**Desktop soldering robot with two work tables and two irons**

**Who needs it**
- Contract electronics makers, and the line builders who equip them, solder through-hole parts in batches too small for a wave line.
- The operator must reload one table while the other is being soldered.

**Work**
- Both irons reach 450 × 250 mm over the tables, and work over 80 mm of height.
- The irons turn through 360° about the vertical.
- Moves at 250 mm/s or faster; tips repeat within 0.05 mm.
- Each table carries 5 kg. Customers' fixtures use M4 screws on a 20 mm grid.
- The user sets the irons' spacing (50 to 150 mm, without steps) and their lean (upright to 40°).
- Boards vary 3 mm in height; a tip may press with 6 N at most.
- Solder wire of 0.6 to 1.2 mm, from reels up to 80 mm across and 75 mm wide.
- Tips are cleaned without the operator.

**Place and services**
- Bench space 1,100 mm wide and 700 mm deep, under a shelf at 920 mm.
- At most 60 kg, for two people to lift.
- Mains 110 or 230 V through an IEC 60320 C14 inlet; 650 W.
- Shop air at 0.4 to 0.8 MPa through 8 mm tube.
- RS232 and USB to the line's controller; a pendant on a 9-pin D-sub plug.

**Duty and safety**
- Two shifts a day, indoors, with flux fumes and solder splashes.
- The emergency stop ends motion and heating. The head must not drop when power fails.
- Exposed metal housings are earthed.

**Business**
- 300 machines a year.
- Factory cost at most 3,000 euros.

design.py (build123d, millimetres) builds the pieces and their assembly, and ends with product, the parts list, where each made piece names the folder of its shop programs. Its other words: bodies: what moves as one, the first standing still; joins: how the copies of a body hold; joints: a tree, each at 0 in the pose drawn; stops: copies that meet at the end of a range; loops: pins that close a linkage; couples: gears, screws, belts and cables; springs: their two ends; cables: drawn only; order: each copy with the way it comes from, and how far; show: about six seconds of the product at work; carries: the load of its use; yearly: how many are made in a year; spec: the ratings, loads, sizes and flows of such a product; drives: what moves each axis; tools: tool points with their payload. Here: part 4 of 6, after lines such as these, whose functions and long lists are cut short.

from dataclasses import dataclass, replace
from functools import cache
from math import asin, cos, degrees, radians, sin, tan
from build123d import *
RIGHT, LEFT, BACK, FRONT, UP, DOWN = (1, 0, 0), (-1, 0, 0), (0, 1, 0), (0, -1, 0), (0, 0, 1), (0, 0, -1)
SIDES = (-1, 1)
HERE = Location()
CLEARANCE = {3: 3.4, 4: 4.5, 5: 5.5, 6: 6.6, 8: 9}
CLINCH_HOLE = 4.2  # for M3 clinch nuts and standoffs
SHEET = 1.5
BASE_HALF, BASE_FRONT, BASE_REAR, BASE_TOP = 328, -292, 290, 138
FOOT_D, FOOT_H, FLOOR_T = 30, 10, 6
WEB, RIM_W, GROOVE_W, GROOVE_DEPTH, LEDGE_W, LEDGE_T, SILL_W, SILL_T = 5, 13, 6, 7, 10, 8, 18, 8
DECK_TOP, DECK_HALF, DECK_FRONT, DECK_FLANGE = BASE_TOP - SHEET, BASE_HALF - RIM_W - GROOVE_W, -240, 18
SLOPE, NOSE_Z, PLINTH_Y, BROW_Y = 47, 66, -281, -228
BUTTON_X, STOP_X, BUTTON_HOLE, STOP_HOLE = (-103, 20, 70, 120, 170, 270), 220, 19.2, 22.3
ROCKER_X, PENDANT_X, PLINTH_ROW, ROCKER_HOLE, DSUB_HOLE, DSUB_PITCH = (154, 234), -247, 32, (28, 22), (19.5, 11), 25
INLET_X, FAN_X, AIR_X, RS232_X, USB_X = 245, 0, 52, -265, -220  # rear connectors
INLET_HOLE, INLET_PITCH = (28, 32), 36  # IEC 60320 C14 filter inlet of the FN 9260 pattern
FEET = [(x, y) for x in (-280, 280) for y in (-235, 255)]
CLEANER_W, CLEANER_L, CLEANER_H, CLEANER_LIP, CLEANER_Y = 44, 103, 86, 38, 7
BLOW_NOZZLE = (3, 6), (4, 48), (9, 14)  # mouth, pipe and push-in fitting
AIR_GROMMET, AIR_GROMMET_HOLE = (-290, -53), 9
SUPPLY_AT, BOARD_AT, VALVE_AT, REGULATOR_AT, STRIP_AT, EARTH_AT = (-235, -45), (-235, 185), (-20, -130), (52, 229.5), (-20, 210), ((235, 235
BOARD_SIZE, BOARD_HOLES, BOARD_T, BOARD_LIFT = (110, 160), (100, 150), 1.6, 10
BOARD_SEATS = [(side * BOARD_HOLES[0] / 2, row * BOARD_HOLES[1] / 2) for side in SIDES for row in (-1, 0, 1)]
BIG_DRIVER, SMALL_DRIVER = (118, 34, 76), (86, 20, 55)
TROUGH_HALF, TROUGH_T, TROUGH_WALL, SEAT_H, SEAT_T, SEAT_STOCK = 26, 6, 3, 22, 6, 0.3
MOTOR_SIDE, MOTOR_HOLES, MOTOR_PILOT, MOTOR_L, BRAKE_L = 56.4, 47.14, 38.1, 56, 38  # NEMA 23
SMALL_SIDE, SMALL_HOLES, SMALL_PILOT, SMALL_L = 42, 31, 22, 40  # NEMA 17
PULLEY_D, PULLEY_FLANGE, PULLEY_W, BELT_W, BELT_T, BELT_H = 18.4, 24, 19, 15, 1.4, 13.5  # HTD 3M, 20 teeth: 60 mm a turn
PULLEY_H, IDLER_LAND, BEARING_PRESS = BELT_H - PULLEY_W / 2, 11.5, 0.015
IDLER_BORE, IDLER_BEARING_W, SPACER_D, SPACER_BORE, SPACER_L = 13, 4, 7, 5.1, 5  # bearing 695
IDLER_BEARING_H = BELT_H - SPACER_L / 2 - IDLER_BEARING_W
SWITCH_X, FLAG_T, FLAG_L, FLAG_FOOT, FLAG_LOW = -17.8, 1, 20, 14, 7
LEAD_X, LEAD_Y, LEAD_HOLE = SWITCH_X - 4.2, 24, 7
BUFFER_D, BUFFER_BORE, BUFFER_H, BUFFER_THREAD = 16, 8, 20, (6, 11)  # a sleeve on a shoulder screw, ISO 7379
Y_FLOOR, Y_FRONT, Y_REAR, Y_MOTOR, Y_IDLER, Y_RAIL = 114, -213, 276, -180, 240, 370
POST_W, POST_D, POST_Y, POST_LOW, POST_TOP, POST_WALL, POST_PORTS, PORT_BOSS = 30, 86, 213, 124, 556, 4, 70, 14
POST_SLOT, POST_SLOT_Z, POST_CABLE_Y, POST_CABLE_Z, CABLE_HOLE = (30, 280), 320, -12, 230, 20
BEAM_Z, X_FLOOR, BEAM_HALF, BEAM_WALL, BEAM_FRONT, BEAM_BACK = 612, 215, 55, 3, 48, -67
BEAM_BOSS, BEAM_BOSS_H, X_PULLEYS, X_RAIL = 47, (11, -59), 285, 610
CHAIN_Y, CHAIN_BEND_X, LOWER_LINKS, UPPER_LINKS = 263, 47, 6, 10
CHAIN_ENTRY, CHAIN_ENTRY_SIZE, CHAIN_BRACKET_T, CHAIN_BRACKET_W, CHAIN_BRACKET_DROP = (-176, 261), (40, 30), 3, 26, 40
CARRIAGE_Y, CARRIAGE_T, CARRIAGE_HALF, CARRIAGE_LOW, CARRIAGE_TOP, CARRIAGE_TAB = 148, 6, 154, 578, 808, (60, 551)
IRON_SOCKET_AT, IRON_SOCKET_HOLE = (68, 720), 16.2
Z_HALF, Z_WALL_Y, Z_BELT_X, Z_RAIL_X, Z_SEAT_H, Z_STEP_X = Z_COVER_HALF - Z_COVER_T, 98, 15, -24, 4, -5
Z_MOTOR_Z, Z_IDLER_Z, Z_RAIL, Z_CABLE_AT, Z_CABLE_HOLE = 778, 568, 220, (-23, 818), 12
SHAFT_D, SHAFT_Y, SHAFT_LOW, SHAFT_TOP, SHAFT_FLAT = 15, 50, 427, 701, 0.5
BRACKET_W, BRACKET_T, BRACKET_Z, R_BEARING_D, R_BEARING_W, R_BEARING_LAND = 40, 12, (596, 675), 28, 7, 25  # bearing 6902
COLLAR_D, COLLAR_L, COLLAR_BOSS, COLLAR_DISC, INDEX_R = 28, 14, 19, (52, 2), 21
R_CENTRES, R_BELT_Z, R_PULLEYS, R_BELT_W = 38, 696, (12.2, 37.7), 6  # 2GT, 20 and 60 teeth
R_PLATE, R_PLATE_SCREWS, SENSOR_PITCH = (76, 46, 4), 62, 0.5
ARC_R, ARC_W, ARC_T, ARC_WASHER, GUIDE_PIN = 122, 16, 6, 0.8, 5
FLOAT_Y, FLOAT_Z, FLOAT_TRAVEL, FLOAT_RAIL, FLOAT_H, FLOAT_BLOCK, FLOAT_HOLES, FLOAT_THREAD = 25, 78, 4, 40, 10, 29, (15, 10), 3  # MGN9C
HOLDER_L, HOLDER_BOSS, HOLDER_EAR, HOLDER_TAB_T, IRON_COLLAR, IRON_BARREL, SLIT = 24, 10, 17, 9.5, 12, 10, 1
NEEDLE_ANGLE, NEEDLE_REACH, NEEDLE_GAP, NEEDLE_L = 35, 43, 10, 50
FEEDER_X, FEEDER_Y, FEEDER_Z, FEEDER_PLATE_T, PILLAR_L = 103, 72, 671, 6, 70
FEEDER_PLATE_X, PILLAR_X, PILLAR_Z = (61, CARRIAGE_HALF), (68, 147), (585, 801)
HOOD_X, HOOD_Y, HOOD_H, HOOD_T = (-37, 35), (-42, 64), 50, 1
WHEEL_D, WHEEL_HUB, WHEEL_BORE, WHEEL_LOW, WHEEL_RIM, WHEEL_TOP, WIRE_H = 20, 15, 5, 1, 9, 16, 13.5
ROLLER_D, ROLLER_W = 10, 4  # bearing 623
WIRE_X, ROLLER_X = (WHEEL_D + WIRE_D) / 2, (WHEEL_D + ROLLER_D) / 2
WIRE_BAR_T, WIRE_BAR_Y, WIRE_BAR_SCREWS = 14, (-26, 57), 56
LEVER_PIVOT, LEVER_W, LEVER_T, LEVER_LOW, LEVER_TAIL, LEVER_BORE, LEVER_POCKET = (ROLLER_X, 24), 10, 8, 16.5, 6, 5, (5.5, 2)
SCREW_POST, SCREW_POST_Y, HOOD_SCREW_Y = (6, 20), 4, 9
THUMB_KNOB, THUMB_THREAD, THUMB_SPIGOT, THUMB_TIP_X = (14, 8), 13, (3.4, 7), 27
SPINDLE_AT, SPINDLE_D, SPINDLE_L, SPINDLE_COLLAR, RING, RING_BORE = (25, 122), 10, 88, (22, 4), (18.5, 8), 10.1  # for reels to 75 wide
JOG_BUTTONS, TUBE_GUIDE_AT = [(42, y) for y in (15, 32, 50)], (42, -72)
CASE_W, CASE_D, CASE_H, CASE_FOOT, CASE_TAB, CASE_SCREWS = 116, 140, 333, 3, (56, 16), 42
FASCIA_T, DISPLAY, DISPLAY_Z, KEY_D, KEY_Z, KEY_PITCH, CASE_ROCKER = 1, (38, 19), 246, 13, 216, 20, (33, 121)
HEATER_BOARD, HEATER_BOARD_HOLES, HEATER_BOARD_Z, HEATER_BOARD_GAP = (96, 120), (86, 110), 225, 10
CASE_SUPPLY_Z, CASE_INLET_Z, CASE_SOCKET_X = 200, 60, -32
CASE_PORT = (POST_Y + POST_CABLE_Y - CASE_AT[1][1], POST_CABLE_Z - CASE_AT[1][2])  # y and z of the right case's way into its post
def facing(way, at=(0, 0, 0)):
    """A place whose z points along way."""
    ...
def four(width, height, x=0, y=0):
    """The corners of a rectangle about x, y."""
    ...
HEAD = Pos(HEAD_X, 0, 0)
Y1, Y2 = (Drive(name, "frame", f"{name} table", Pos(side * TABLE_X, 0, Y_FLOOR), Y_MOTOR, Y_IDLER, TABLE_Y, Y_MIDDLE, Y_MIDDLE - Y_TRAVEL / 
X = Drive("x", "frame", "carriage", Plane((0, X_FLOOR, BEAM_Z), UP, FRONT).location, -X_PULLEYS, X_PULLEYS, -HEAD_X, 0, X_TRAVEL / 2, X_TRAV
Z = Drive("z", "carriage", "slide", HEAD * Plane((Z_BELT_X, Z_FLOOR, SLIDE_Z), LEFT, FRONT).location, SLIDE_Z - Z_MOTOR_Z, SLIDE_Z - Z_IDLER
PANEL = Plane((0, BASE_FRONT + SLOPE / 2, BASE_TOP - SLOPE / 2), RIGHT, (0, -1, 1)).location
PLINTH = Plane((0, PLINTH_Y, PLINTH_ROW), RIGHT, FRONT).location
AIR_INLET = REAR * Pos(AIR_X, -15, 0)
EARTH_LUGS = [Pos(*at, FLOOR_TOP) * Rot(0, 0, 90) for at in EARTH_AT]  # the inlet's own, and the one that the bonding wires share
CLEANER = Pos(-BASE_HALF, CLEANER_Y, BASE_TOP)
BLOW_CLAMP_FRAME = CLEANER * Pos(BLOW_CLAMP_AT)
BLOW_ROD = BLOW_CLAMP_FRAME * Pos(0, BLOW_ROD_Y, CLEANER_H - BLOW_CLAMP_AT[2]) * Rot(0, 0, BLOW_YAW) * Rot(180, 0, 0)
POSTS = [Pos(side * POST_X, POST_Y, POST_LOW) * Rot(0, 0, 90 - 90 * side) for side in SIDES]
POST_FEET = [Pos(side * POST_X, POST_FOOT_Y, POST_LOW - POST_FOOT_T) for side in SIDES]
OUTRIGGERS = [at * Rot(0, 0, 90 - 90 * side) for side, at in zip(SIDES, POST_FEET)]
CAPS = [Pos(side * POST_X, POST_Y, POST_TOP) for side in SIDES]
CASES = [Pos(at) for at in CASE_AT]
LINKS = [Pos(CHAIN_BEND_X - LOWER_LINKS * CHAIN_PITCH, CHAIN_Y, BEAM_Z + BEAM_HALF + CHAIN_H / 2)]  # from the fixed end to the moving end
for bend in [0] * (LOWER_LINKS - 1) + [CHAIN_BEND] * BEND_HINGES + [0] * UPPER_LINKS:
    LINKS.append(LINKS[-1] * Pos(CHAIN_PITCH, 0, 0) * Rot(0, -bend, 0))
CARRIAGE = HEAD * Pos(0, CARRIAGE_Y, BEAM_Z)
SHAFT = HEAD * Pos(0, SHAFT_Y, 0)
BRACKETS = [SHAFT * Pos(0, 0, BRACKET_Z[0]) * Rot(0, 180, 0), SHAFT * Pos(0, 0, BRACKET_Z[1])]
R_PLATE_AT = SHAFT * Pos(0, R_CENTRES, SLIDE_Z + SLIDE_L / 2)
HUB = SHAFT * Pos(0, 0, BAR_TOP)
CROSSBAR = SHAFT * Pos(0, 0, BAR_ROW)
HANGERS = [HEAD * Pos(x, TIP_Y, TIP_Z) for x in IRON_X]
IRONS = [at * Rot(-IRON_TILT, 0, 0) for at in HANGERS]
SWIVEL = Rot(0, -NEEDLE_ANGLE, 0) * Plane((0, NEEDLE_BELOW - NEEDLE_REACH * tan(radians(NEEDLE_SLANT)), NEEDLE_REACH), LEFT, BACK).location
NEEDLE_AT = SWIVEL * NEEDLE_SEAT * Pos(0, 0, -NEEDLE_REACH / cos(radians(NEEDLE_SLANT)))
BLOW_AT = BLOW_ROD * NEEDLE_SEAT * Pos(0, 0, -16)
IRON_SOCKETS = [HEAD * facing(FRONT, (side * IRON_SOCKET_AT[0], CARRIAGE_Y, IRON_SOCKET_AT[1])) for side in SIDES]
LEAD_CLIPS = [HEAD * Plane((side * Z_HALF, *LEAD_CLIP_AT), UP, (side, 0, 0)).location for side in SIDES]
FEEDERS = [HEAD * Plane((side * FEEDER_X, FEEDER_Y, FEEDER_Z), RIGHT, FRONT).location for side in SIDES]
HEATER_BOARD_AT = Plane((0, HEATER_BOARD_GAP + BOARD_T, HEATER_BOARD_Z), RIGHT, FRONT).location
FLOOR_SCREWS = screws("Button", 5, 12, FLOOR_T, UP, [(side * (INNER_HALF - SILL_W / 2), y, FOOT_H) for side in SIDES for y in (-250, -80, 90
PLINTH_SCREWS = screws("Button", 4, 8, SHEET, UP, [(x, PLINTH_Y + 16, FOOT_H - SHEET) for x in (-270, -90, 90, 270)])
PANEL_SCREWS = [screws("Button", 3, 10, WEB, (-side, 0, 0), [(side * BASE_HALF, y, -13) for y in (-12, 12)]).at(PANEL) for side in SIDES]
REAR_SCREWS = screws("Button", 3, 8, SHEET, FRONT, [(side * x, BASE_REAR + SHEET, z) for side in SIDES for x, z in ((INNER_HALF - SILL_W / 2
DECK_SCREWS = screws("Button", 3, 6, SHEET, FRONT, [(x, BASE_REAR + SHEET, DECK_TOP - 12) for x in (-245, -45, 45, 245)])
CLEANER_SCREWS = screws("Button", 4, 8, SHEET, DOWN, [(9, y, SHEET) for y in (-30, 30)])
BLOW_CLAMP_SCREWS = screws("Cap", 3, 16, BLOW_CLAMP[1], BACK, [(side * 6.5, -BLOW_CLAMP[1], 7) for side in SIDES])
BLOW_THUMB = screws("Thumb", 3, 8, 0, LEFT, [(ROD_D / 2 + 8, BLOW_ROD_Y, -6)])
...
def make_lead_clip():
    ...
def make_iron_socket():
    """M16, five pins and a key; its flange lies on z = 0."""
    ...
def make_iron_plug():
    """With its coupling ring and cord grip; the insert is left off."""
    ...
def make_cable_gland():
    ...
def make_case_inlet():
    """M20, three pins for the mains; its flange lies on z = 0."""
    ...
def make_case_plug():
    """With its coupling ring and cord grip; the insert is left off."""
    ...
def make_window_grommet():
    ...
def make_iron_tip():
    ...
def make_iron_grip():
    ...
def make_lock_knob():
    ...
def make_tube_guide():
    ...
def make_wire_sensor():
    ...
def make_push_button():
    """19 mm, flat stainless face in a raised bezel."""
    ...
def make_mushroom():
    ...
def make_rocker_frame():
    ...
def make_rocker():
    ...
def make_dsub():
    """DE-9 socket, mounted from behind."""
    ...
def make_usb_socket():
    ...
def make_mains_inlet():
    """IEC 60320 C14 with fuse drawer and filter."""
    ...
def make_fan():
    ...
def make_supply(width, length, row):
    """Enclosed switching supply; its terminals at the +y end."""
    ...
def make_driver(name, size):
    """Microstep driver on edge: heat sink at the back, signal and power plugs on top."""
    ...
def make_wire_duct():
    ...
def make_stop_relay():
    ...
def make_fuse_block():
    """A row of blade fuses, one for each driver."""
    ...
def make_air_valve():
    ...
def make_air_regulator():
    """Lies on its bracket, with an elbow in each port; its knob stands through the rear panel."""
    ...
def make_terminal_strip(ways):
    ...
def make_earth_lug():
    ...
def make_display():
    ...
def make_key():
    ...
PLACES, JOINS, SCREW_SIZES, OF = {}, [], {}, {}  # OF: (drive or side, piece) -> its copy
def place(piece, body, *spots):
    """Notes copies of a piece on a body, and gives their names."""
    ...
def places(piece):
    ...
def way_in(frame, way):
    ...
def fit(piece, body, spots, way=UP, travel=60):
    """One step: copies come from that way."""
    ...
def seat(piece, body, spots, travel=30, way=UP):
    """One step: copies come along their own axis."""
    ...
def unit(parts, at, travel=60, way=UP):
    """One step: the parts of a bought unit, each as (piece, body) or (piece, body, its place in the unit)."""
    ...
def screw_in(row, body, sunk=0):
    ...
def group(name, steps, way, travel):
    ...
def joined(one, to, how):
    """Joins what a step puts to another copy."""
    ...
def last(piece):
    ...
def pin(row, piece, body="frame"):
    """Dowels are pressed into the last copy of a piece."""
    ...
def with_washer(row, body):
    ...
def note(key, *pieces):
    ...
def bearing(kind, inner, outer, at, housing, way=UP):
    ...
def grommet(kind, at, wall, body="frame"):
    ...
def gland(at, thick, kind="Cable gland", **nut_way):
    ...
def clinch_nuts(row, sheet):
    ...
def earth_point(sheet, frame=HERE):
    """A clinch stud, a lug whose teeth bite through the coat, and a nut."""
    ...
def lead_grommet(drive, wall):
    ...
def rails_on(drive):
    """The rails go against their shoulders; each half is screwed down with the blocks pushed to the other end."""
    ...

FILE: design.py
def belt_drive(drive):
    """Motor, idler, belt, clamp, switch, rails and buffers go into a channel."""
    name, frame, fixed, up = drive.name, drive.frame, drive.fixed, way_in(drive.frame, UP)
    motor, rotor = ("Brake motor", "Brake motor rotor") if drive is Z else ("Axis motor", "Axis motor rotor")
    face, idler, switch = frame * Pos(0, drive.motor, -TROUGH_T), frame * Pos(0, drive.idler, 0), frame * Pos(SWITCH_X, drive.home, 0)
    pulley = frame * Pos(0, drive.motor, PULLEY_H)
    lift = lambda spacers, bearings: idler * Pos(0, 0, IDLER_BEARING_H + spacers * SPACER_L + bearings * IDLER_BEARING_W)
    steps = [
        *group(f"{name} motor", [
            unit([(motor, fixed, Rot(0, 0, 90 if drive is Z else -90)), (rotor, f"{name} rotor")], face),
            seat("Motor pulley", f"{name} rotor", [pulley]),
            *[screw_in(row.at(pulley), f"{name} rotor") for row in PULLEY_SET_SCREWS]], way_in(frame, DOWN), 110),
        screw_in(MOTOR_SCREWS.at(face), fixed),
        *group(f"{name} tensioner", [
            seat("Idler block", fixed, [idler]),
            seat("Idler spacer", fixed, [lift(1, 2)], 30, DOWN),
            *group(f"{name} idler", [
                seat("Idler pulley", f"{name} idler", [idler * Pos(0, 0, PULLEY_H)]),
                bearing("Idler bearing", fixed, f"{name} idler", lift(0, 0), last("Idler pulley"), DOWN),
                seat("Idler spacer", fixed, [lift(0, 1)]),
                bearing("Idler bearing", fixed, f"{name} idler", lift(1, 1), last("Idler pulley"))], way_in(frame, DOWN), 30),
            screw_in(IDLER_AXLE.at(idler), fixed)], up, 60),
        screw_in(IDLER_SCREWS.at(idler), fixed),
        {"put": place(f"{name[0].upper()} belt", fixed, frame * Pos(0, drive.motor, BELT_H)), "in_place": "wound"},
        seat("Belt clamp", drive.moving, [drive.saddle_frame], 60),
        seat("Clamp plate", drive.moving, [drive.saddle_frame], 60),
        screw_in(BELT_SCREWS.at(drive.saddle_frame), drive.moving),
        seat("Home switch", fixed, [switch], 60),
        screw_in(SWITCH_SCREWS.at(switch), fixed),
        *rails_on(drive),
        *[seat(piece, fixed, [frame * Pos(p) for p in drive.buffers], 50) for piece in ("Buffer", "Buffer screw")],
    ]
    note(name, motor, rotor, "Motor pulley", "Idler pulley", "Belt clamp", f"{name[0].upper()} belt")
    OF[name, "motor"], OF[name, "buffers"] = [last(motor), last(rotor)], steps[-2]["put"]
    return steps


def saddle_on(drive, piece, more=list):
    at, body = drive.saddle_frame, drive.moving
    steps = [seat(piece, body, [at]), seat("Home flag", body, [at], 40, DOWN), screw_in(FLAG_SCREWS.at(at), body), *more()]
    OF[drive.name, "saddle"] = last(piece)
    return [*group(f"{drive.name} saddle", steps, way_in(at, UP), 80), screw_in(drive.block_screws.at(at), body), screw_in(CLAMP_TOP_SCREWS.at(at), body)]


def base():
    steps = [fit("Floor", "frame", [HERE]), fit("Left side", "frame", [HERE]), fit("Right side", "frame", [HERE]), screw_in(FLOOR_SCREWS, "frame"),
             fit("Foot", "frame", [Pos(*p, 0) for p in FEET], DOWN, 10)]
    for at, side in zip(OUTRIGGERS, ("Left side", "Right side")):
        steps += [pin(OUTRIGGER_DOWELS.at(at), side), seat("Outrigger", "frame", [at], 30, RIGHT), screw_in(OUTRIGGER_BOLTS.at(at), "frame"), pin(FOOT_DOWELS.at(at), "Outrigger")]
    board = on_floor(*BOARD_AT) * Pos(0, 0, BOARD_LIFT)
    steps += [fit("Power supply", "frame", [on_floor(*SUPPLY_AT)], UP, 130), screw_in(SUPPLY_SCREWS.at(on_floor(*SUPPLY_AT)), "frame"),
              fit("Board pillar", "frame", [on_floor(*BOARD_AT) * Pos(*p) for p in BOARD_SEATS], UP, 130), fit("Control board", "frame", [board], UP, 130), screw_in(BOARD_SCREWS.at(board), "frame")]
    for name, (span, spots) in FLOOR_UNITS.items():
        steps += [fit(name, "frame", spots, UP, 130), screw_in(lug_screws(span).at(*spots), "frame")]
    return [*steps, fit("Earth lug", "frame", EARTH_LUGS, UP, 130), screw_in(EARTH_SCREW.at(*EARTH_LUGS), "frame")]


def y_module(drive):
    ends = [drive.frame * end for end in Y_ENDS]
    steps = [fit("Y channel", "frame", [drive.frame]), lead_grommet(drive, "Y channel"), *belt_drive(drive),
             *saddle_on(drive, "Y saddle", lambda: [pin(TABLE_DOWELS.at(drive.saddle_frame * TABLE_AT), "Y saddle", drive.moving)])]
    for end in ends:
        steps += [pin(CHANNEL_DOWELS.at(end), "Y channel"), seat("Y stand", "frame", [end], 20, BACK), screw_in(STAND_SCREWS.at(end), "frame"), pin(STAND_DOWEL.at(end), "Y stand")]
    return [*group(f"{drive.name} module", [*steps, screw_in(Y_DRAW.at(drive.frame), "frame")], UP, 130), screw_in(STAND_FOOT_SCREWS.at(*ends), "frame")]


def gantry():
    steps = []
    for k, (post, foot) in enumerate(zip(POSTS, POST_FEET)):
        column = [fit("Post", "frame", [post]), pin(POST_SLEEVES.at(post), "Post"), pin(CAP_SLEEVES.at(CAPS[k]), "Post")]
        bush = [] if k else gland(post * Plane((POST_W / 2, POST_CABLE_Y, POST_CABLE_Z - POST_LOW), UP, RIGHT).location, POST_WALL, path=[[8, 0, 0], [0, POST_CABLE_Y, 0], [30, 0, 0]])
        steps += [*group(f"post {k + 1}", [*column, *bush, fit("Post foot", "frame", [foot], DOWN, 20), screw_in(POST_BOLTS.at(post), "frame")], UP, 30), screw_in(FOOT_BOLTS.at(foot), "frame"),
                  seat("Post cover", "frame", [post], 20, LEFT), screw_in(POST_COVER_SCREWS.at(post), "frame")]
    hatch = X.frame * HATCH_AT
    beam = [fit("Beam", "frame", [X.frame]), {**lead_grommet(X, "Beam"), "path": [[0, 10, 0], [-130, 0, 0]]}, grommet("Window", Pos(*CHAIN_ENTRY, BEAM_Z + BEAM_HALF), "Beam"), *belt_drive(X), *saddle_on(X, "X saddle"), seat("Motor hatch", "frame", [hatch], 10), screw_in(HATCH_BOLTS.at(hatch), "frame"),
            *[pin(row, "Beam") for row in BEAM_DOWELS], fit("Left cap", "frame", CAPS[:1], LEFT, 20), screw_in(BEAM_BOLTS[0], "frame"), screw_in(X_DRAW.at(X.frame), "frame"),
            fit("Right cap", "frame", CAPS[1:], RIGHT, 20), screw_in(BEAM_BOLTS[1], "frame")]
    return [*steps, *group("beam", beam, UP, 30), screw_in(CAP_BOLTS.at(*CAPS), "frame"), fit("Beam cover", "frame", [X.frame], FRONT, 30), *[screw_in(row, "frame") for row in BEAM_COVER_BOLTS]]


def head():
    pillars = [HEAD * facing(FRONT, (side * x, CARRIAGE_Y, z)) for side in SIDES for x in PILLAR_X for z in PILLAR_Z]
    plate = [fit("Carriage plate", "carriage", [CARRIAGE]), pin(CARRIAGE_DOWELS[0], "Carriage plate", "carriage"), seat("Feeder pillar", "carriage", pillars, 10),
             seat("Iron socket", "carriage", IRON_SOCKETS, 20), seat("Socket nut", "carriage", [at * Pos(0, 0, -CARRIAGE_T - 3) for at in IRON_SOCKETS], 15, DOWN), seat("Iron plug", "carriage", IRON_SOCKETS, 10),
             fit("Chain bracket", "carriage", [CHAIN_BRACKET_AT], BACK, 10), screw_in(CHAIN_BRACKET_SCREWS.at(CHAIN_BRACKET_AT), "carriage"),
             seat("Head terminals", "carriage", [HEAD_TERMINALS]), screw_in(HEAD_TERMINAL_SCREWS, "carriage"),
             seat("Earth lug", "carriage", [HEAD_EARTH]), screw_in(EARTH_SCREW.at(HEAD_EARTH), "carriage")]
    brackets = lambda: [pin(BRACKET_DOWELS.at(*BRACKETS), "Z slide", "slide"), fit("Bearing bracket", "slide", BRACKETS, FRONT, 20), screw_in(BRACKET_SCREWS.at(*BRACKETS), "slide")]
    shaft_bearing = lambda k: bearing("Shaft bearing", "tool", "slide", BRACKETS[k] * Pos(0, 0, BRACKET_T / 2 - R_BEARING_W), f"Bearing bracket-{k + 1}")
    r_face = R_PLATE_AT * Pos(0, 0, R_PLATE[2]) * Rot(180, 0, 0)
    r_pulley = r_face * Pos(0, 0, r_face.position.Z - R_BELT_Z - 12.5)
    steps = [
        *group("carriage plate", plate, FRONT, 100), screw_in(CARRIAGE_SCREWS, "carriage"),
        *group("z unit", [fit("Z channel", "carriage", [Z.frame]), grommet("Head", HEAD * facing(BACK, (Z_CABLE_AT[0], CARRIAGE_Y, Z_CABLE_AT[1])), "Z channel", "carriage"), *belt_drive(Z)], FRONT, 180), screw_in(Z_CHANNEL_SCREWS, "carriage"),
        *saddle_on(Z, "Z slide", brackets),
        shaft_bearing(0), fit("Bearing sleeve", "tool", [SHAFT * Pos(0, 0, SLEEVE_Z[0])], UP, 90), shaft_bearing(1),
        fit("R home sensor", "slide", [COLLAR_AT * Pos(0, INDEX_R, COLLAR_DISC[1] + 1)], UP, 26), fit("Sensor nut", "slide", [SHAFT * Pos(0, INDEX_R, BRACKET_Z[0] - BRACKET_T / 2 - 2.7)], DOWN, 15),
        fit("Tool shaft", "tool", [SHAFT * Pos(0, 0, SHAFT_LOW)], UP, 420),
        fit("Index collar", "tool", [COLLAR_AT], DOWN, 170), screw_in(SHAFT_SET_SCREW.at(COLLAR_AT), "tool"),
        fit("Shaft pulley", "tool", [R_PULLEY_AT], UP, 150), screw_in(SHAFT_SET_SCREW.at(R_PULLEY_AT), "tool"),
        *group("r motor", [
            unit([("Small motor", "slide"), ("Small motor rotor", "r rotor")], r_face),
            fit("R motor plate", "slide", [R_PLATE_AT], DOWN, 30), screw_in(R_MOTOR_SCREWS.at(R_PLATE_AT), "slide"),
            seat("Small pulley", "r rotor", [r_pulley]), screw_in(SMALL_SET_SCREW.at(r_pulley), "r rotor")], UP, 140),
        screw_in(R_PLATE_BOLTS.at(R_PLATE_AT), "slide"),
        {"put": place("R belt", "slide", SHAFT * Pos(0, 0, R_BELT_Z)), "in_place": "wound"},
        fit("Z bottom cap", "carriage", [HEAD], DOWN, 100), screw_in(Z_CAP_SCREWS[0], "carriage"), screw_in(Z_DRAW.at(Z.frame), "carriage"),
        fit("Z top cap", "carriage", [HEAD], UP, 20), screw_in(Z_CAP_SCREWS[1], "carriage"),
        fit("Z cover", "carriage", [HEAD], FRONT, 100), *[screw_in(row, "carriage") for row in Z_COVER_SCREWS],
        *[joined(seat("Lead clip", "carriage", [at], 10), "Z channel-1", "glue") for at in LEAD_CLIPS],
    ]
    OF["r", "motor"] = [last("Small motor"), last("Small motor rotor")]
    return steps


def swivel(name, rod_piece, body, at):
    """A needle block on its rod, which goes into its eye."""
    return group(name, [seat(rod_piece, body, [at]), seat("Needle block", body, [at], 10, DOWN)], way_in(at, DOWN), 50)


def iron(k):
    """Hanger, arc plate, carrier, float and needle go on the crossbar as one; the iron goes in last, as it does in service."""
    hung, at = HANGERS[k], IRONS[k]
    body, carrier, arc, hanger = (f"{word} {k + 1}" for word in ("iron", "carrier", "arc", "hanger"))
    mount = [
        seat("Hanger", hanger, [hung]), reach := pin(REACH_DOWELS.at(hung), "Hanger", hanger),
        seat("Arc plate", arc, [hung], 10, RIGHT), *with_washer(REACH_SCREW.at(hung), hanger),
        *group(carrier, [
            seat("Iron carrier", carrier, [at]), tilt := pin(ARC_DOWELS.at(at), "Iron carrier", carrier),
            unit([("Float rail", carrier), ("Float rail block", body, Pos(0, FLOAT_Z - FLOAT_STOP + FLOAT_RAIL / 2, 0))], at * FLOAT_RAIL_AT, 20),
            screw_in(FLOAT_RAIL_SCREWS.at(at), carrier),
            seat("Iron holder", body, [at], 30, LEFT), screw_in(HOLDER_SCREWS.at(at), body),
            seat("Float spring", body, [at * FLOAT_PIN.seats[0]], 30, LEFT),
            seat("Spring seat", carrier, [at], 30, LEFT), screw_in(SEAT_SCREWS.at(at), carrier),
            seat("Float pin", body, [at * FLOAT_PIN.seats[0]], 32),
            seat("Needle arm", body, [at], 30, LEFT), screw_in(ARM_SCREWS.at(at), body),
            *swivel(f"{body} swivel", "Needle rod", body, at * SWIVEL), screw_in(ARM_THUMB.at(at), body),
            seat("Needle", body, [at * NEEDLE_AT], NEEDLE_L), screw_in(NEEDLE_SET_SCREW.at(at * SWIVEL), body)], LEFT, 60),
        *with_washer(ARC_SCREW.at(at), carrier),
    ]
    steps = [*group(hanger, mount, FRONT, 130), *with_washer(HANGER_SCREWS[k].at(hung), "tool"),
             joined(seat("Iron sleeve", body, [at * Pos(0, 0, FLOAT_Z - HOLDER_L / 2)]), last("Iron holder"), "clamp"),
             unit([("Iron heater", body), ("Iron grip", body), ("Iron tip", body)], at, 95), screw_in(HOLDER_CLAMP.at(at), body)]
    JOINS.append([last("Iron sleeve"), last("Iron heater"), "clamp"])
    note(body, "Float spring", "Float pin", "Spring seat", "Float rail block", "Iron carrier", "Arc plate", "Hanger")
    OF[body, "reach pins"], OF[body, "tilt pins"], OF[body, "hanger screw"] = reach["put"], tilt["put"], last(HANGER_SCREWS[k].name)
    return steps


def tool():
    return [fit("Hub", "tool", [HUB], DOWN, 22), screw_in(HUB_END_SCREW.at(HUB), "tool", 10), screw_in(HUB_SCREWS.at(HUB), "tool"),
            fit("Crossbar", "tool", [CROSSBAR], DOWN, 10), screw_in(BAR_SCREWS.at(HUB), "tool", 12), *iron(0), *iron(1)]

def feeder(side):
    """The left feeder is the right one's mirror image, from the same pieces but for the hood."""
    frame, hand = FEEDERS[side > 0], "right" if side > 0 else "left"
    wheel, lever, roller, turn = f"{hand} feed wheel", f"{hand} lever", f"{hand} roller", Rot(0, 0, 90 - 90 * side)
    spot = lambda x, y, z=0: frame * Pos(side * x, y, z)
    flip = lambda v: (side * v.X, v.Y, v.Z)
    on = lambda row: replace(row, seats=tuple(frame * facing(flip(Plane(s).z_dir), flip(s.position)) for s in row.seats))
    nozzle = lambda k, end: spot(WIRE_X, WIRE_BAR_Y[k] + end * WIRE_BAR_T / 2, WIRE_H) * facing((0, -end, 0))
    outward = lambda x: spot(x, 0, SPRING_H) * facing((side, 0, 0))
    ring = spot(*SPINDLE_AT, SPINDLE_L - RING[1] - 1)
    steps = [
        seat("Feeder plate", "carriage", [frame if side > 0 else frame * Pos(0, 0, -FEEDER_PLATE_T) * Rot(0, 180, 0)]),
        grommet("Lead", spot(*SENSOR_LEAD, -FEEDER_PLATE_T) * facing(DOWN), "Feeder plate", "carriage"),
        seat("Wire bar", "carriage", [frame * at * turn for at in WIRE_BARS]), screw_in(on(WIRE_BAR_BOLTS.at(*WIRE_BARS)), "carriage"),
        seat("Wire sensor", "carriage", [spot(*SENSOR_AT) * turn], 60), screw_in(on(SENSOR_SCREWS), "carriage"),
        seat("Reel spindle", "carriage", [spot(*SPINDLE_AT)]), screw_in(on(SPINDLE_SCREW.at(Pos(*SPINDLE_AT))), "carriage"),
        seat("Lock ring", "carriage", [ring]), screw_in(RING_SET_SCREW.at(ring), "carriage"),
        unit([("Small motor", "carriage"), ("Small motor rotor", wheel)], spot(0, 0, -FEEDER_PLATE_T) * Rot(0, 0, 180), 30, DOWN), screw_in(on(FEED_MOTOR_SCREWS), "carriage"),
        seat("Feed wheel", wheel, [spot(0, 0, WHEEL_LOW) * Rot(0, 0, 180)], 60), screw_in(SMALL_SET_SCREW.at(spot(0, 0, WHEEL_LOW) * Rot(0, 0, 180)), wheel),
    ]
    motor = [last("Small motor"), last("Small motor rotor")]
    steps += [
        seat("Lever pivot", "carriage", [spot(*LEVER_PIVOT)], 60),
        *group(lever, [seat("Pressure lever", lever, [spot(ROLLER_X, 0) * Pos(-ROLLER_X, 0, 0)]),
                       bearing("Roller", lever, roller, spot(ROLLER_X, 0, WIRE_H - ROLLER_W / 2), None, DOWN), screw_in(on(ROLLER_SCREW), lever)], FRONT, 60),
        seat("Pivot washer", "carriage", [spot(*LEVER_PIVOT, PIVOT_TOP)]), screw_in(on(PIVOT_SCREW.at(Pos(*LEVER_PIVOT))), "carriage"),
        seat("Pressure spring", "carriage", [outward(THUMB_TIP_X - PRESSURE_SPRING["fitted_length"])], 35),
        seat("Screw post", "carriage", [spot(x, SCREW_POST_Y) for x in SCREW_POST_X], 60), screw_in(on(SCREW_POST_BOLTS.at(*SCREW_POSTS)), "carriage"),
        seat("Pressure screw", "carriage", [outward(THUMB_TIP_X)], 25),
        *[seat("Wire nozzle", "carriage", [nozzle(k, end)], 26, DOWN) for k, end in enumerate(SIDES)], screw_in(on(NOZZLE_SET_SCREW.at(*WIRE_BARS)), "carriage"),
        seat(f"{hand.title()} hood", "carriage", [frame], 60), screw_in(on(HOOD_SCREWS), "carriage"), screw_in(on(HOOD_SIDE_SCREW), "carriage"),
        seat("Lock knob", "carriage", [spot(WIRE_X, WIRE_BAR_Y[0], HOOD_H)], 12),
        seat("Jog button", "carriage", [spot(*p) for p in JOG_BUTTONS], 20), seat("Tube guide", "carriage", [spot(*TUBE_GUIDE_AT)], 10),
    ]
    note(hand, "Feed wheel", "Roller outer ring", "Pressure lever", "Pressure screw", "Pressure spring")
    OF[hand, "motor"] = motor
    return [*group(f"{hand} feeder", steps, FRONT, 80), screw_in(on(PILLAR_SCREWS), "carriage")]


def rocker(colour, at, panel):
    one = unit([(f"{colour} switch", "frame"), (f"{colour} rocker", "frame")], at, 25)
    JOINS.append([last(f"{colour} switch"), panel, "snap"])
    return one


def controller(k):
    at, board = CASES[k], CASES[k] * HEATER_BOARD_AT
    on_board = lambda x, z: board * Pos(x, z - HEATER_BOARD_Z, BOARD_T)
    steps = [fit("Case chassis", "frame", [at])]
    chassis = last("Case chassis")
    inlet, socket = (at * facing(BACK, (x, CASE_D, CASE_INLET_Z)) for x in (0, CASE_SOCKET_X))
    if k:
        steps += [grommet("Cable", at * facing(RIGHT, (SHEET - CASE_W / 2, *CASE_PORT)), "Case chassis")]
    else:  # plugs, so that the case comes off before the machine is lifted
        steps += [*gland(inlet, SHEET, "Case inlet"), seat("Case plug", "frame", [inlet], 10),
                  seat("Iron socket", "frame", [socket], 20), seat("Socket nut", "frame", [socket * Pos(0, 0, -SHEET - 3)], 15, DOWN), seat("Iron plug", "frame", [socket], 10)]
    # Both cases have one chassis: plugs close the holes that a case has no use for
    plug = lambda piece, spots: joined(seat(piece, "frame", spots, 6), chassis, "press")
    if k:
        steps += [plug("Blanking plug", [inlet]), plug("Middle plug", [socket])]
    else:
        steps += [plug("Blanking plug", [at * facing(LEFT, (-CASE_W / 2, *CASE_PORT))]), plug("Small plug", [at * s * facing(DOWN, (0, 0, -SHEET)) for s in CASE_POST_SCREWS.within(CASES[1]).seats])]
    steps += [*[clinch_nuts(row.at(at), "Case chassis") for row in CASE_LID_SCREWS], *earth_point("Case chassis", at)]
    steps += [
        joined(seat("Clinch standoff", "frame", [board * Pos(*p, BOARD_T + HEATER_BOARD_GAP) * Rot(180, 0, 0) for p in four(*HEATER_BOARD_HOLES)], 12, DOWN), chassis, "press"),
        joined(fit("Fascia", "frame", [at], FRONT, 10), chassis, "glue"),
        *group(f"heater board {k + 1}", [
            seat("Heater board", "frame", [board]),
            joined(seat("Display", "frame", [on_board(0, DISPLAY_Z)]), last("Heater board"), "solder"),
            joined(seat("Key", "frame", [on_board(n * KEY_PITCH, KEY_Z) for n in (-1, 0, 1)]), last("Heater board"), "solder")], BACK, 20),
        screw_in(HEATER_BOARD_SCREWS.at(board), "frame"),
        rocker("Red", at * Plane((CASE_ROCKER[0], 0, CASE_ROCKER[1]), UP, FRONT).location, chassis),
        fit("Heater supply", "frame", [at * CASE_SUPPLY_AT], RIGHT, 110), screw_in(CASE_SUPPLY_SCREWS.at(at * CASE_SUPPLY_AT), "frame"),
    ]
    lid = [fit("Case lid", "frame", [at]), clinch_nuts(CASE_SIDE_SCREWS.at(at), "Case lid"), screw_in(CASE_SIDE_SCREWS.at(at), "frame"), *earth_point("Case lid", at),
           joined(fit("Case foot", "frame", [at * Pos(*p, 0) for p in four(CASE_W - 24, CASE_D - 50, 0, CASE_D / 2)], DOWN, 5), last("Case lid"), "glue")]
    close = lambda rows: [*group(f"case lid {k + 1}", lid, RIGHT, 120), *[screw_in(row.at(at), "frame") for row in rows]]
    if k:
        return [*group("right controller", steps, RIGHT, 30), screw_in(CASE_POST_SCREWS, "frame"), *close(CASE_LID_SCREWS)]
    steps += close([CASE_LID_SCREWS[0], replace(CASE_LID_SCREWS[1], seats=CASE_LID_SCREWS[1].seats[::2])])
    return [*group("left controller", steps, LEFT, 30), fit("Case stay", "frame", [STAY_AT], LEFT, 30), screw_in(STAY_SCREWS, "frame"), screw_in(STAY_FOOT_SCREWS.at(at), "frame")]


def covers():
    steps = [*group("deck", [fit("Deck", "frame", [HERE]), clinch_nuts(DECK_SCREWS, "Deck"), *earth_point("Deck")], FRONT, 590), grommet("Deck", Pos(*AIR_GROMMET, DECK_TOP), "Deck"),
             *[joined(fit("Groove plug", "frame", [Pos(side * (DECK_HALF + GROOVE_W / 2), BROW_Y, BASE_TOP)], UP, 10), name, "glue") for side, name in zip(SIDES, ("Left side-1", "Right side-1"))]]
    for drive in (Y1, Y2):
        front, rear = (drive.frame * end for end in Y_ENDS)
        table = drive.saddle_frame * TABLE_AT
        steps += [fit("Cover strip", "frame", [drive.frame], UP, 20),
                  fit("Y front plate", "frame", [front], FRONT, 10), screw_in(END_SCREWS.at(front), "frame"), screw_in(STRIP_SCREWS.at(front), "frame"),
                  fit("Y rear plate", "frame", [rear], BACK, 10), screw_in(END_SCREWS.at(rear), "frame"), screw_in(STRIP_SCREWS.at(rear), "frame"),
                  fit("Table", drive.moving, [table], UP, 10), screw_in(TOP_SCREWS.at(table), drive.moving)]
    socket = lambda piece, at, row, way=DOWN: [seat(piece, "frame", [at], 55, way), screw_in(row.at(at), "frame")]
    buttons, stop = [PANEL * Pos(x, 0, 0) for x in BUTTON_X], PANEL * Pos(STOP_X, 0, 0)
    behind = lambda spots, t: [at * Pos(0, 0, -SHEET - t) for at in spots]
    return [
        *steps,
        *group("rear panel", [fit("Rear panel", "frame", [HERE]), *earth_point("Rear panel"), *socket("Mains inlet", rear_spot(INLET_X), INLET_SCREWS, UP),
                              seat("Inlet nut", "frame", behind([rear_spot(INLET_X + side * INLET_PITCH / 2) for side in SIDES], 2.4), 10, DOWN), *socket("Fan", rear_spot(FAN_X), FAN_SCREWS),
                              *socket("D-sub socket", rear_spot(RS232_X), DSUB_SCREWS), *socket("USB socket", rear_spot(USB_X), USB_SCREWS),
                              seat("Air inlet", "frame", [AIR_INLET]), seat("Air inlet nut", "frame", behind([AIR_INLET], 4), 25, DOWN)], BACK, 60),
        screw_in(REAR_SCREWS, "frame"), screw_in(DECK_SCREWS, "frame"),
        *group("plinth", [fit("Plinth panel", "frame", [HERE]), *earth_point("Plinth panel"), *socket("D-sub socket", PLINTH * Pos(PENDANT_X, 0, 0), DSUB_SCREWS),
                          *[rocker(colour, PLINTH * Pos(x, 0, 0), "Plinth panel-1") for colour, x in zip(("Green", "Red"), ROCKER_X)]], FRONT, 45),
        screw_in(PLINTH_SCREWS, "frame"),
        *group("front panel", [fit("Front panel", "frame", [HERE]), *[clinch_nuts(row, "Front panel") for row in PANEL_SCREWS], *earth_point("Front panel"),
                               seat("Push button", "frame", buttons, 35), seat("Button nut", "frame", behind(buttons, 3), 35, DOWN),
                               unit([("Stop switch", "frame"), ("Stop mushroom", "frame")], stop, 50), seat("Stop nut", "frame", behind([stop], 6), 50, DOWN)], way_in(PANEL, UP), 70),
        *[screw_in(row, "frame") for row in PANEL_SCREWS],
    ]


def cleaner():
    return [
        *group("cleaner", [fit("Tip cleaner", "frame", [CLEANER]), clinch_nuts(BLOW_CLAMP_SCREWS.at(BLOW_CLAMP_FRAME), "Tip cleaner"),
                           fit("Nozzle clamp", "frame", [BLOW_CLAMP_FRAME], FRONT, 10), screw_in(BLOW_CLAMP_SCREWS.at(BLOW_CLAMP_FRAME), "frame"),
                           *swivel("nozzle swivel", "Nozzle rod", "frame", BLOW_ROD), screw_in(BLOW_THUMB.at(BLOW_CLAMP_FRAME), "frame"),
                           seat("Air nozzle", "frame", [BLOW_AT]), screw_in(NEEDLE_SET_SCREW.at(BLOW_ROD), "frame")], LEFT, 50),
        screw_in(CLEANER_SCREWS.at(CLEANER), "frame", CLEANER_H),
        joined({"put": place("Dross tray", "frame", CLEANER * Pos(CLEANER_W / 2, 0, SHEET)), "path": [[0, 0, CLEANER_LIP - 1], [CLEANER_W + 1, 0, 0]]}, "Tip cleaner-1", "rests"),
    ]


LINK_BODIES = ["frame"] * LOWER_LINKS + [f"link {n + 1}" for n in range(LOWER_LINKS, len(LINKS) - 1)] + ["carriage"]


def chain():
    """The links' cheeks spring over the pins. Those of the lower run never leave the beam."""
    links = [{"put": place("Chain link", body, at), "in_place": "opened"} for body, at in zip(LINK_BODIES[1:-1], LINKS[1:-1])]
    return [fit("Chain fixed end", "frame", LINKS[:1], UP, 10), screw_in(CHAIN_FIXED_SCREWS, "frame"),
            fit("Chain moving end", "carriage", LINKS[-1:], UP, 30), screw_in(CHAIN_MOVING_SCREWS, "carriage"), *links]


ORDER = [*base(), *y_module(Y1), *y_module(Y2), *gantry(), *head(), *chain(), *covers(), *feeder(-1), *feeder(1), *tool(), *cleaner(), *controller(0), *controller(1)]

if __name__ == "__main__":
    assembly = Compound(children=[
        places("Floor")[0] * make_floor(),  # Floor-1
        places("Left side")[0] * make_left_side(),  # Left side-1
        places("Right side")[0] * make_right_side(),  # Right side-1
        *[at * make_round((FOOT_D, FOOT_H), (6, FLOOR_T)) for at in places("Foot")],  # Foot
        *[at * make_outrigger() for at in places("Outrigger")],  # Outrigger
        places("Power supply")[0] * make_supply(115, 215, SUPPLY_SCREWS),  # Power supply-1
        *[at * make_hex_pillar(3, 5, BOARD_LIFT, 6) for at in places("Board pillar")],  # Board pillar
        places("Control board")[0] * make_control_board(),  # Control board-1
        *[at * make_driver("Axis driver", BIG_DRIVER) for at in places("Axis driver")],  # Axis driver
        *[at * make_driver("Small driver", SMALL_DRIVER) for at in places("Small driver")],  # Small driver
        *[at * make_wire_duct() for at in places("Wire duct")],  # Wire duct
        *[at * make_stop_relay() for at in places("Stop relay")],  # Stop relay
        places("Fuse block")[0] * make_fuse_block(),  # Fuse block-1
        places("Air valve")[0] * make_air_valve(),  # Air valve-1
        places("Air regulator")[0] * make_air_regulator(),  # Air regulator-1
        places("Terminal strip")[0] * make_terminal_strip(6),  # Terminal strip-1
        *[at * make_earth_lug() for at in places("Earth lug")],  # Earth lug
        *[at * make_y_channel() for at in places("Y channel")],  # Y channel
        *[at * make_grommet(LEAD_HOLE, TROUGH_T) for at in places("Lead grommet")],  # Lead grommet
        *[at * make_motor() for at in places("Axis motor")],  # Axis motor
        *[at * make_rotor(8, 34, MOTOR_L) for at in places("Axis motor rotor")],  # Axis motor rotor
        *[at * make_motor_pulley() for at in places("Motor pulley")],  # Motor pulley
        *[at * make_idler_block() for at in places("Idler block")],  # Idler block
        *[at * make_idler_spacer() for at in places("Idler spacer")],  # Idler spacer
        *[at * make_idler_pulley() for at in places("Idler pulley")],  # Idler pulley
        *[at * make_round((7.6, IDLER_BEARING_W), bore=5) for at in places("Idler bearing inner ring")],  # Idler bearing inner ring
        *[at * make_outer_ring(7.6, IDLER_BORE, IDLER_BEARING_W) for at in places("Idler bearing outer ring")],  # Idler bearing outer ring
        *[at * make_belt(Y_IDLER - Y_MOTOR) for at in places("Y belt")],  # Y belt
        *[at * make_belt_clamp() for at in places("Belt clamp")],  # Belt clamp
        *[at * make_clamp_plate() for at in places("Clamp plate")],  # Clamp plate
        *[at * make_home_switch() for at in places("Home switch")],  # Home switch
        *[at * make_rail(Y_RAIL) for at in places("Y rail")],  # Y rail
        *[at * make_guide_block() for at in places("Y rail block")],  # Y rail block
        *[at * make_round((BUFFER_D, BUFFER_H), bore=BUFFER_BORE) for at in places("Buffer")],  # Buffer
        *[at * make_shoulder_screw(BUFFER_THREAD, (BUFFER_BORE, BUFFER_H), (13, 5.5), 4) for at in places("Buffer screw")],  # Buffer screw
        *[at * make_y_saddle() for at in places("Y saddle")],  # Y saddle
        *[at * make_home_flag() for at in places("Home flag")],  # Home flag
        *[at * make_y_stand() for at in places("Y stand")],  # Y stand
        *[at * make_post() for at in places("Post")],  # Post
        places("Cable gland")[0] * make_cable_gland(),  # Cable gland-1
        *[at * make_nut(CABLE_HOLE, 24, 3) for at in places("Gland nut")],  # Gland nut
        *[at * make_post_foot() for at in places("Post foot")],  # Post foot
        *[at * make_post_cover() for at in places("Post cover")],  # Post cover
        places("Beam")[0] * make_beam(),  # Beam-1
        places("Window grommet")[0] * make_window_grommet(),  # Window grommet-1
        places("X belt")[0] * make_belt(X.idler - X.motor),  # X belt-1
        *[at * make_rail(X_RAIL) for at in places("X rail")],  # X rail
        *[at * make_guide_block() for at in places("X rail block")],  # X rail block
        places("X saddle")[0] * make_x_saddle(),  # X saddle-1
        places("Motor hatch")[0] * make_motor_hatch(),  # Motor hatch-1
        places("Left cap")[0] * make_left_cap(),  # Left cap-1
        places("Right cap")[0] * make_right_cap(),  # Right cap-1
        places("Beam cover")[0] * make_beam_cover(),  # Beam cover-1
        places("Carriage plate")[0] * make_carriage_plate(),  # Carriage plate-1
        *[at * make_hex_pillar(4, 8, PILLAR_L, 6) for at in places("Feeder pillar")],  # Feeder pillar
        *[at * make_iron_socket() for at in places("Iron socket")],  # Iron socket
        *[at * make_nut(16, 19, 3) for at in places("Socket nut")],  # Socket nut
        *[at * make_iron_plug() for at in places("Iron plug")],  # Iron plug
        places("Chain bracket")[0] * make_chain_bracket(),  # Chain bracket-1
        places("Head terminals")[0] * make_terminal_strip(16),  # Head terminals-1
        places("Z channel")[0] * make_z_channel(),  # Z channel-1
        places("Head grommet")[0] * make_grommet(Z_CABLE_HOLE, TROUGH_T + Z_SEAT_H),  # Head grommet-1
        places("Brake motor")[0] * make_motor(brake=True),  # Brake motor-1
        places("Brake motor rotor")[0] * make_rotor(8, 34, MOTOR_L),  # Brake motor rotor-1
        places("Z belt")[0] * make_belt(Z.idler - Z.motor),  # Z belt-1
        places("Z rail")[0] * make_rail(Z_RAIL),  # Z rail-1
        *[at * make_guide_block() for at in places("Z rail block")],  # Z rail block
        places("Z slide")[0] * make_z_slide(),  # Z slide-1
        *[at * make_bearing_bracket() for at in places("Bearing bracket")],  # Bearing bracket
        *[at * make_round((19.2, R_BEARING_W), bore=SHAFT_D) for at in places("Shaft bearing inner ring")],  # Shaft bearing inner ring
        *[at * make_outer_ring(19.2, R_BEARING_D, R_BEARING_W) for at in places("Shaft bearing outer ring")],  # Shaft bearing outer ring
        places("Bearing sleeve")[0] * make_bearing_sleeve(),  # Bearing sleeve-1
        places("R home sensor")[0] * make_round((5, 25)),  # R home sensor-1
        places("Sensor nut")[0] * make_nut(5, 8, 2.7),  # Sensor nut-1
        places("Tool shaft")[0] * make_tool_shaft(),  # Tool shaft-1
        places("Index collar")[0] * make_index_collar(),  # Index collar-1
        places("Shaft pulley")[0] * make_shaft_pulley(),  # Shaft pulley-1
        *[at * make_small_motor() for at in places("Small motor")],  # Small motor
        *[at * make_rotor(5, 24, SMALL_L) for at in places("Small motor rotor")],  # Small motor rotor
        places("R motor plate")[0] * make_r_motor_plate(),  # R motor plate-1
        places("Small pulley")[0] * make_small_pulley(),  # Small pulley-1
        places("R belt")[0] * make_belt(R_CENTRES, *R_PULLEYS[::-1], R_BELT_W, 0.8),  # R belt-1
        places("Z bottom cap")[0] * make_z_bottom_cap(),  # Z bottom cap-1
        places("Z top cap")[0] * make_z_top_cap(),  # Z top cap-1
        places("Z cover")[0] * make_z_cover(),  # Z cover-1
        *[at * make_lead_clip() for at in places("Lead clip")],  # Lead clip
        *[at * make_chain_link() for at in places("Chain link")],  # Chain link
        places("Chain fixed end")[0] * make_chain_link("fixed"),  # Chain fixed end-1
        places("Chain moving end")[0] * make_chain_link("moving"),  # Chain moving end-1
        places("Deck")[0] * make_deck(),  # Deck-1
        *[at * make_round((CLINCH_HOLE, 0.9), (6.3, 1.5), bore=3, start=-0.9) for at in places("Clinch nut")],  # Clinch nut
        places("Deck grommet")[0] * make_grommet(AIR_GROMMET_HOLE, SHEET),  # Deck grommet-1
        *[at * make_groove_plug() for at in places("Groove plug")],  # Groove plug
        *[at * make_cover_strip() for at in places("Cover strip")],  # Cover strip
        *[at * make_y_front_plate() for at in places("Y front plate")],  # Y front plate
        *[at * make_y_rear_plate() for at in places("Y rear plate")],  # Y rear plate
        *[at * make_table() for at in places("Table")],  # Table
        places("Rear panel")[0] * make_rear_panel(),  # Rear panel-1
        *[at * make_round((4, 12)) for at in places("Earth stud")],  # Earth stud
        *[at * make_nut(4, 7, 3.2) for at in places("Earth nut")],  # Earth nut
        places("Mains inlet")[0] * make_mains_inlet(),  # Mains inlet-1
        *[at * make_nut(3, 5.5, 2.4) for at in places("Inlet nut")],  # Inlet nut
        places("Fan")[0] * make_fan(),  # Fan-1
        *[at * make_dsub() for at in places("D-sub socket")],  # D-sub socket
        places("USB socket")[0] * make_usb_socket(),  # USB socket-1
        places("Air inlet")[0] * make_round((14, 20), (19, 5), (14, 5), bore=8, start=-20),  # Air inlet-1
        places("Air inlet nut")[0] * make_nut(14, 17, 4),  # Air inlet nut-1
        places("Plinth panel")[0] * make_plinth_panel(),  # Plinth panel-1
        places("Green switch")[0] * make_rocker_frame(),  # Green switch-1
        places("Green rocker")[0] * make_rocker(),  # Green rocker-1
        *[at * make_rocker_frame() for at in places("Red switch")],  # Red switch
        *[at * make_rocker() for at in places("Red rocker")],  # Red rocker
        places("Front panel")[0] * make_front_panel(),  # Front panel-1
        *[at * make_push_button() for at in places("Push button")],  # Push button
        *[at * make_nut(19, 22, 3) for at in places("Button nut")],  # Button nut
        places("Stop switch")[0] * make_round((19, 26), (22, 14), (44, 1.5), (30, 10.5), start=-40),  # Stop switch-1
        places("Stop mushroom")[0] * make_mushroom(),  # Stop mushroom-1
        places("Stop nut")[0] * make_round((29, 6), bore=22),  # Stop nut-1
        places("Tip cleaner")[0] * make_tip_cleaner(),  # Tip cleaner-1
        places("Nozzle clamp")[0] * make_nozzle_clamp(),  # Nozzle clamp-1
        places("Nozzle rod")[0] * make_nozzle_rod(),  # Nozzle rod-1
        places("Air nozzle")[0] * make_round(*BLOW_NOZZLE, bore=2),  # Air nozzle-1
        places("Dross tray")[0] * make_dross_tray(),  # Dross tray-1
        *[at * make_feeder_plate() for at in places("Feeder plate")],  # Feeder plate
        *[at * make_wire_bar() for at in places("Wire bar")],  # Wire bar
        *[at * make_wire_sensor() for at in places("Wire sensor")],  # Wire sensor
        *[at * make_reel_spindle() for at in places("Reel spindle")],  # Reel spindle
        *[at * make_lock_ring() for at in places("Lock ring")],  # Lock ring
        *[at * make_feed_wheel() for at in places("Feed wheel")],  # Feed wheel
        *[at * make_lever_pivot() for at in places("Lever pivot")],  # Lever pivot
        *[at * make_pressure_lever() for at in places("Pressure lever")],  # Pressure lever
        *[at * make_round((5.2, ROLLER_W), bore=3) for at in places("Roller inner ring")],  # Roller inner ring
        *[at * make_outer_ring(5.2, ROLLER_D, ROLLER_W) for at in places("Roller outer ring")],  # Roller outer ring
        *[at * make_round((7, 0.5), bore=3.2) for at in places("Pivot washer")],  # Pivot washer
        *[at * make_pressure_spring() for at in places("Pressure spring")],  # Pressure spring
        *[at * make_screw_post() for at in places("Screw post")],  # Screw post
        *[at * make_pressure_screw() for at in places("Pressure screw")],  # Pressure screw
        *[at * make_wire_nozzle() for at in places("Wire nozzle")],  # Wire nozzle
        places("Left hood")[0] * make_left_hood(),  # Left hood-1
        *[at * make_lock_knob() for at in places("Lock knob")],  # Lock knob
        *[at * make_round((5, 8), (6, 6), (9, 3), (6, 5), (3.5, 4), start=-14) for at in places("Jog button")],  # Jog button
        *[at * make_tube_guide() for at in places("Tube guide")],  # Tube guide
        places("Right hood")[0] * make_right_hood(),  # Right hood-1
        places("Crossbar")[0] * make_crossbar(),  # Crossbar-1
        places("Hub")[0] * make_hub(),  # Hub-1
        *[at * make_hanger() for at in places("Hanger")],  # Hanger
        *[at * make_arc_plate() for at in places("Arc plate")],  # Arc plate

        *[at * make_iron_carrier() for at in places("Iron carrier")],  # Iron carrier
        *[at * make_rail(FLOAT_RAIL, 9, 6.5, 20, tapped=True) for at in places("Float rail")],  # Float rail
        *[at * make_guide_block(20, FLOAT_BLOCK, FLOAT_H, (9, 6.5), FLOAT_HOLES, FLOAT_THREAD) for at in places("Float rail block")],  # Float rail block
        *[at * make_iron_holder() for at in places("Iron holder")],  # Iron holder
        *[at * make_iron_sleeve() for at in places("Iron sleeve")],  # Iron sleeve
        *[at * make_float_spring() for at in places("Float spring")],  # Float spring
        *[at * make_spring_seat() for at in places("Spring seat")],  # Spring seat
        *[at * make_shoulder_screw((3, 6), (4, 24), (7, 3), 2.5) for at in places("Float pin")],  # Float pin
        *[at * make_round((8, 6), (IRON_BARREL, 34), (IRON_COLLAR, 30), start=22) for at in places("Iron heater")],  # Iron heater
        *[at * make_iron_grip() for at in places("Iron grip")],  # Iron grip
        *[at * make_iron_tip() for at in places("Iron tip")],  # Iron tip
        *[at * make_needle_arm() for at in places("Needle arm")],  # Needle arm
        *[at * make_needle_rod() for at in places("Needle rod")],  # Needle rod
        *[at * make_needle_block() for at in places("Needle block")],  # Needle block
        *[at * make_round((1.8, 15), (4, NEEDLE_L - 22), (6, 7), bore=1.3, start=NEEDLE_GAP) for at in places("Needle")],  # Needle
        *[at * make_round((9, ARC_WASHER), bore=4.3) for at in places("Clamp washer")],  # Clamp washer
        *[at * make_case_chassis() for at in places("Case chassis")],  # Case chassis
        *[at * make_round((CLINCH_HOLE, HEATER_BOARD_GAP), bore=3) for at in places("Clinch standoff")],  # Clinch standoff
        *[at * make_fascia() for at in places("Fascia")],  # Fascia
        *[at * make_heater_board() for at in places("Heater board")],  # Heater board
        *[at * make_display() for at in places("Display")],  # Display
        *[at * make_key() for at in places("Key")],  # Key
        *[at * make_supply(97, 159, CASE_SUPPLY_SCREWS) for at in places("Heater supply")],  # Heater supply
        *[at * make_case_lid() for at in places("Case lid")],  # Case lid
        *[at * make_round((12, CASE_FOOT), start=-CASE_FOOT) for at in places("Case foot")],  # Case foot
        places("Case stay")[0] * make_case_stay(),  # Case stay-1
        places("Cable grommet")[0] * make_grommet(CABLE_HOLE, SHEET + POST_WALL),  # Cable grommet-1
        *[at * make_blanking_plug(CABLE_HOLE) for at in places("Blanking plug")],  # Blanking plug
        *[at * make_blanking_plug(CLEARANCE[4]) for at in places("Small plug")],  # Small plug
        places("Middle plug")[0] * make_blanking_plug(IRON_SOCKET_HOLE),  # Middle plug-1
        places("Case inlet")[0] * make_case_inlet(),  # Case inlet-1
        places("Case plug")[0] * make_case_plug(),  # Case plug-1
        *[at * make_dowel(3, 10) for at in places("Dowel 3x10")],  # Dowel 3x10
        *[at * make_dowel(5, 12) for at in places("Dowel 5x12")],  # Dowel 5x12
        *[at * make_dowel(5, 16) for at in places("Dowel 5x16")],  # Dowel 5x16
        *[at * make_dowel(10, 10, 8.4) for at in places("Dowel sleeve 10x10")],  # Dowel sleeve 10x10
        *[at * make_screw("Button screw", 3, 5) for at in places("Button screw M3x5")],  # Button screw M3x5
        *[at * make_screw("Button screw", 3, 6) for at in places("Button screw M3x6")],  # Button screw M3x6
        *[at * make_screw("Button screw", 3, 8) for at in places("Button screw M3x8")],  # Button screw M3x8
        *[at * make_screw("Button screw", 3, 10) for at in places("Button screw M3x10")],  # Button screw M3x10
        *[at * make_screw("Button screw", 3, 30) for at in places("Button screw M3x30")],  # Button screw M3x30
        *[at * make_screw("Button screw", 4, 6) for at in places("Button screw M4x6")],  # Button screw M4x6
        *[at * make_screw("Button screw", 4, 8) for at in places("Button screw M4x8")],  # Button screw M4x8
        *[at * make_screw("Button screw", 4, 10) for at in places("Button screw M4x10")],  # Button screw M4x10
        *[at * make_screw("Button screw", 4, 12) for at in places("Button screw M4x12")],  # Button screw M4x12
        *[at * make_screw("Button screw", 4, 25) for at in places("Button screw M4x25")],  # Button screw M4x25
        *[at * make_screw("Button screw", 4, 35) for at in places("Button screw M4x35")],  # Button screw M4x35
        *[at * make_screw("Button screw", 5, 12) for at in places("Button screw M5x12")],  # Button screw M5x12
        *[at * make_screw("Button screw", 5, 16) for at in places("Button screw M5x16")],  # Button screw M5x16
        *[at * make_screw("Button screw", 5, 20) for at in places("Button screw M5x20")],  # Button screw M5x20
        *[at * make_screw("Button screw", 5, 25) for at in places("Button screw M5x25")],  # Button screw M5x25
        *[at * make_screw("Cap screw", 3, 8) for at in places("Cap screw M3x8")],  # Cap screw M3x8
        *[at * make_screw("Cap screw", 3, 10) for at in places("Cap screw M3x10")],  # Cap screw M3x10
        *[at * make_screw("Cap screw", 3, 12) for at in places("Cap screw M3x12")],  # Cap screw M3x12
        *[at * make_screw("Cap screw", 3, 16) for at in places("Cap screw M3x16")],  # Cap screw M3x16
        *[at * make_screw("Cap screw", 3, 20) for at in places("Cap screw M3x20")],  # Cap screw M3x20
        *[at * make_screw("Cap screw", 4, 6) for at in places("Cap screw M4x6")],  # Cap screw M4x6
        *[at * make_screw("Cap screw", 4, 8) for at in places("Cap screw M4x8")],  # Cap screw M4x8
        *[at * make_screw("Cap screw", 4, 10) for at in places("Cap screw M4x10")],  # Cap screw M4x10
        *[at * make_screw("Cap screw", 4, 12) for at in places("Cap screw M4x12")],  # Cap screw M4x12
        *[at * make_screw("Cap screw", 4, 16) for at in places("Cap screw M4x16")],  # Cap screw M4x16
        *[at * make_screw("Cap screw", 4, 20) for at in places("Cap screw M4x20")],  # Cap screw M4x20
        *[at * make_screw("Cap screw", 4, 40) for at in places("Cap screw M4x40")],  # Cap screw M4x40
        *[at * make_screw("Cap screw", 4, 50) for at in places("Cap screw M4x50")],  # Cap screw M4x50
        *[at * make_screw("Cap screw", 5, 16) for at in places("Cap screw M5x16")],  # Cap screw M5x16
        *[at * make_screw("Cap screw", 5, 35) for at in places("Cap screw M5x35")],  # Cap screw M5x35
        *[at * make_screw("Cap screw", 6, 20) for at in places("Cap screw M6x20")],  # Cap screw M6x20
        *[at * make_screw("Cap screw", 8, 25) for at in places("Cap screw M8x25")],  # Cap screw M8x25
        *[at * make_screw("Cap screw", 8, 30) for at in places("Cap screw M8x30")],  # Cap screw M8x30
        *[at * make_screw("Cap screw", 8, 80) for at in places("Cap screw M8x80")],  # Cap screw M8x80
        *[at * make_screw("Countersunk screw", 3, 8) for at in places("Countersunk screw M3x8")],  # Countersunk screw M3x8
        *[at * make_screw("Countersunk screw", 3, 10) for at in places("Countersunk screw M3x10")],  # Countersunk screw M3x10
        *[at * make_screw("Countersunk screw", 3, 12) for at in places("Countersunk screw M3x12")],  # Countersunk screw M3x12
        *[at * make_screw("Hexagon screw", 4, 16) for at in places("Hexagon screw M4x16")],  # Hexagon screw M4x16
        *[at * make_screw("Set screw", 3, 4) for at in places("Set screw M3x4")],  # Set screw M3x4
        *[at * make_screw("Set screw", 4, 4) for at in places("Set screw M4x4")],  # Set screw M4x4
        *[at * make_screw("Set screw", 4, 5) for at in places("Set screw M4x5")],  # Set screw M4x5
        *[at * make_screw("Set screw", 4, 6) for at in places("Set screw M4x6")],  # Set screw M4x6
        *[at * make_screw("Set screw", 4, 8) for at in places("Set screw M4x8")],  # Set screw M4x8
        *[at * make_screw("Thumb screw", 3, 8) for at in places("Thumb screw M3x8")],  # Thumb screw M3x8
    ])


# ======== The product ========
IVORY, SILVER, GREY, BLACK = "#e2e1da paint", "#b6b6b2 paint", "#949692 paint", "#141416 paint"
PLATE, PROFILE, FOLDED, STEEL, STAINLESS, BRASS = "aluminium 6061-T6", "aluminium 6063-T6", "aluminium 5052-H32", "steel DC01", "stainless steel 303", "brass C360"
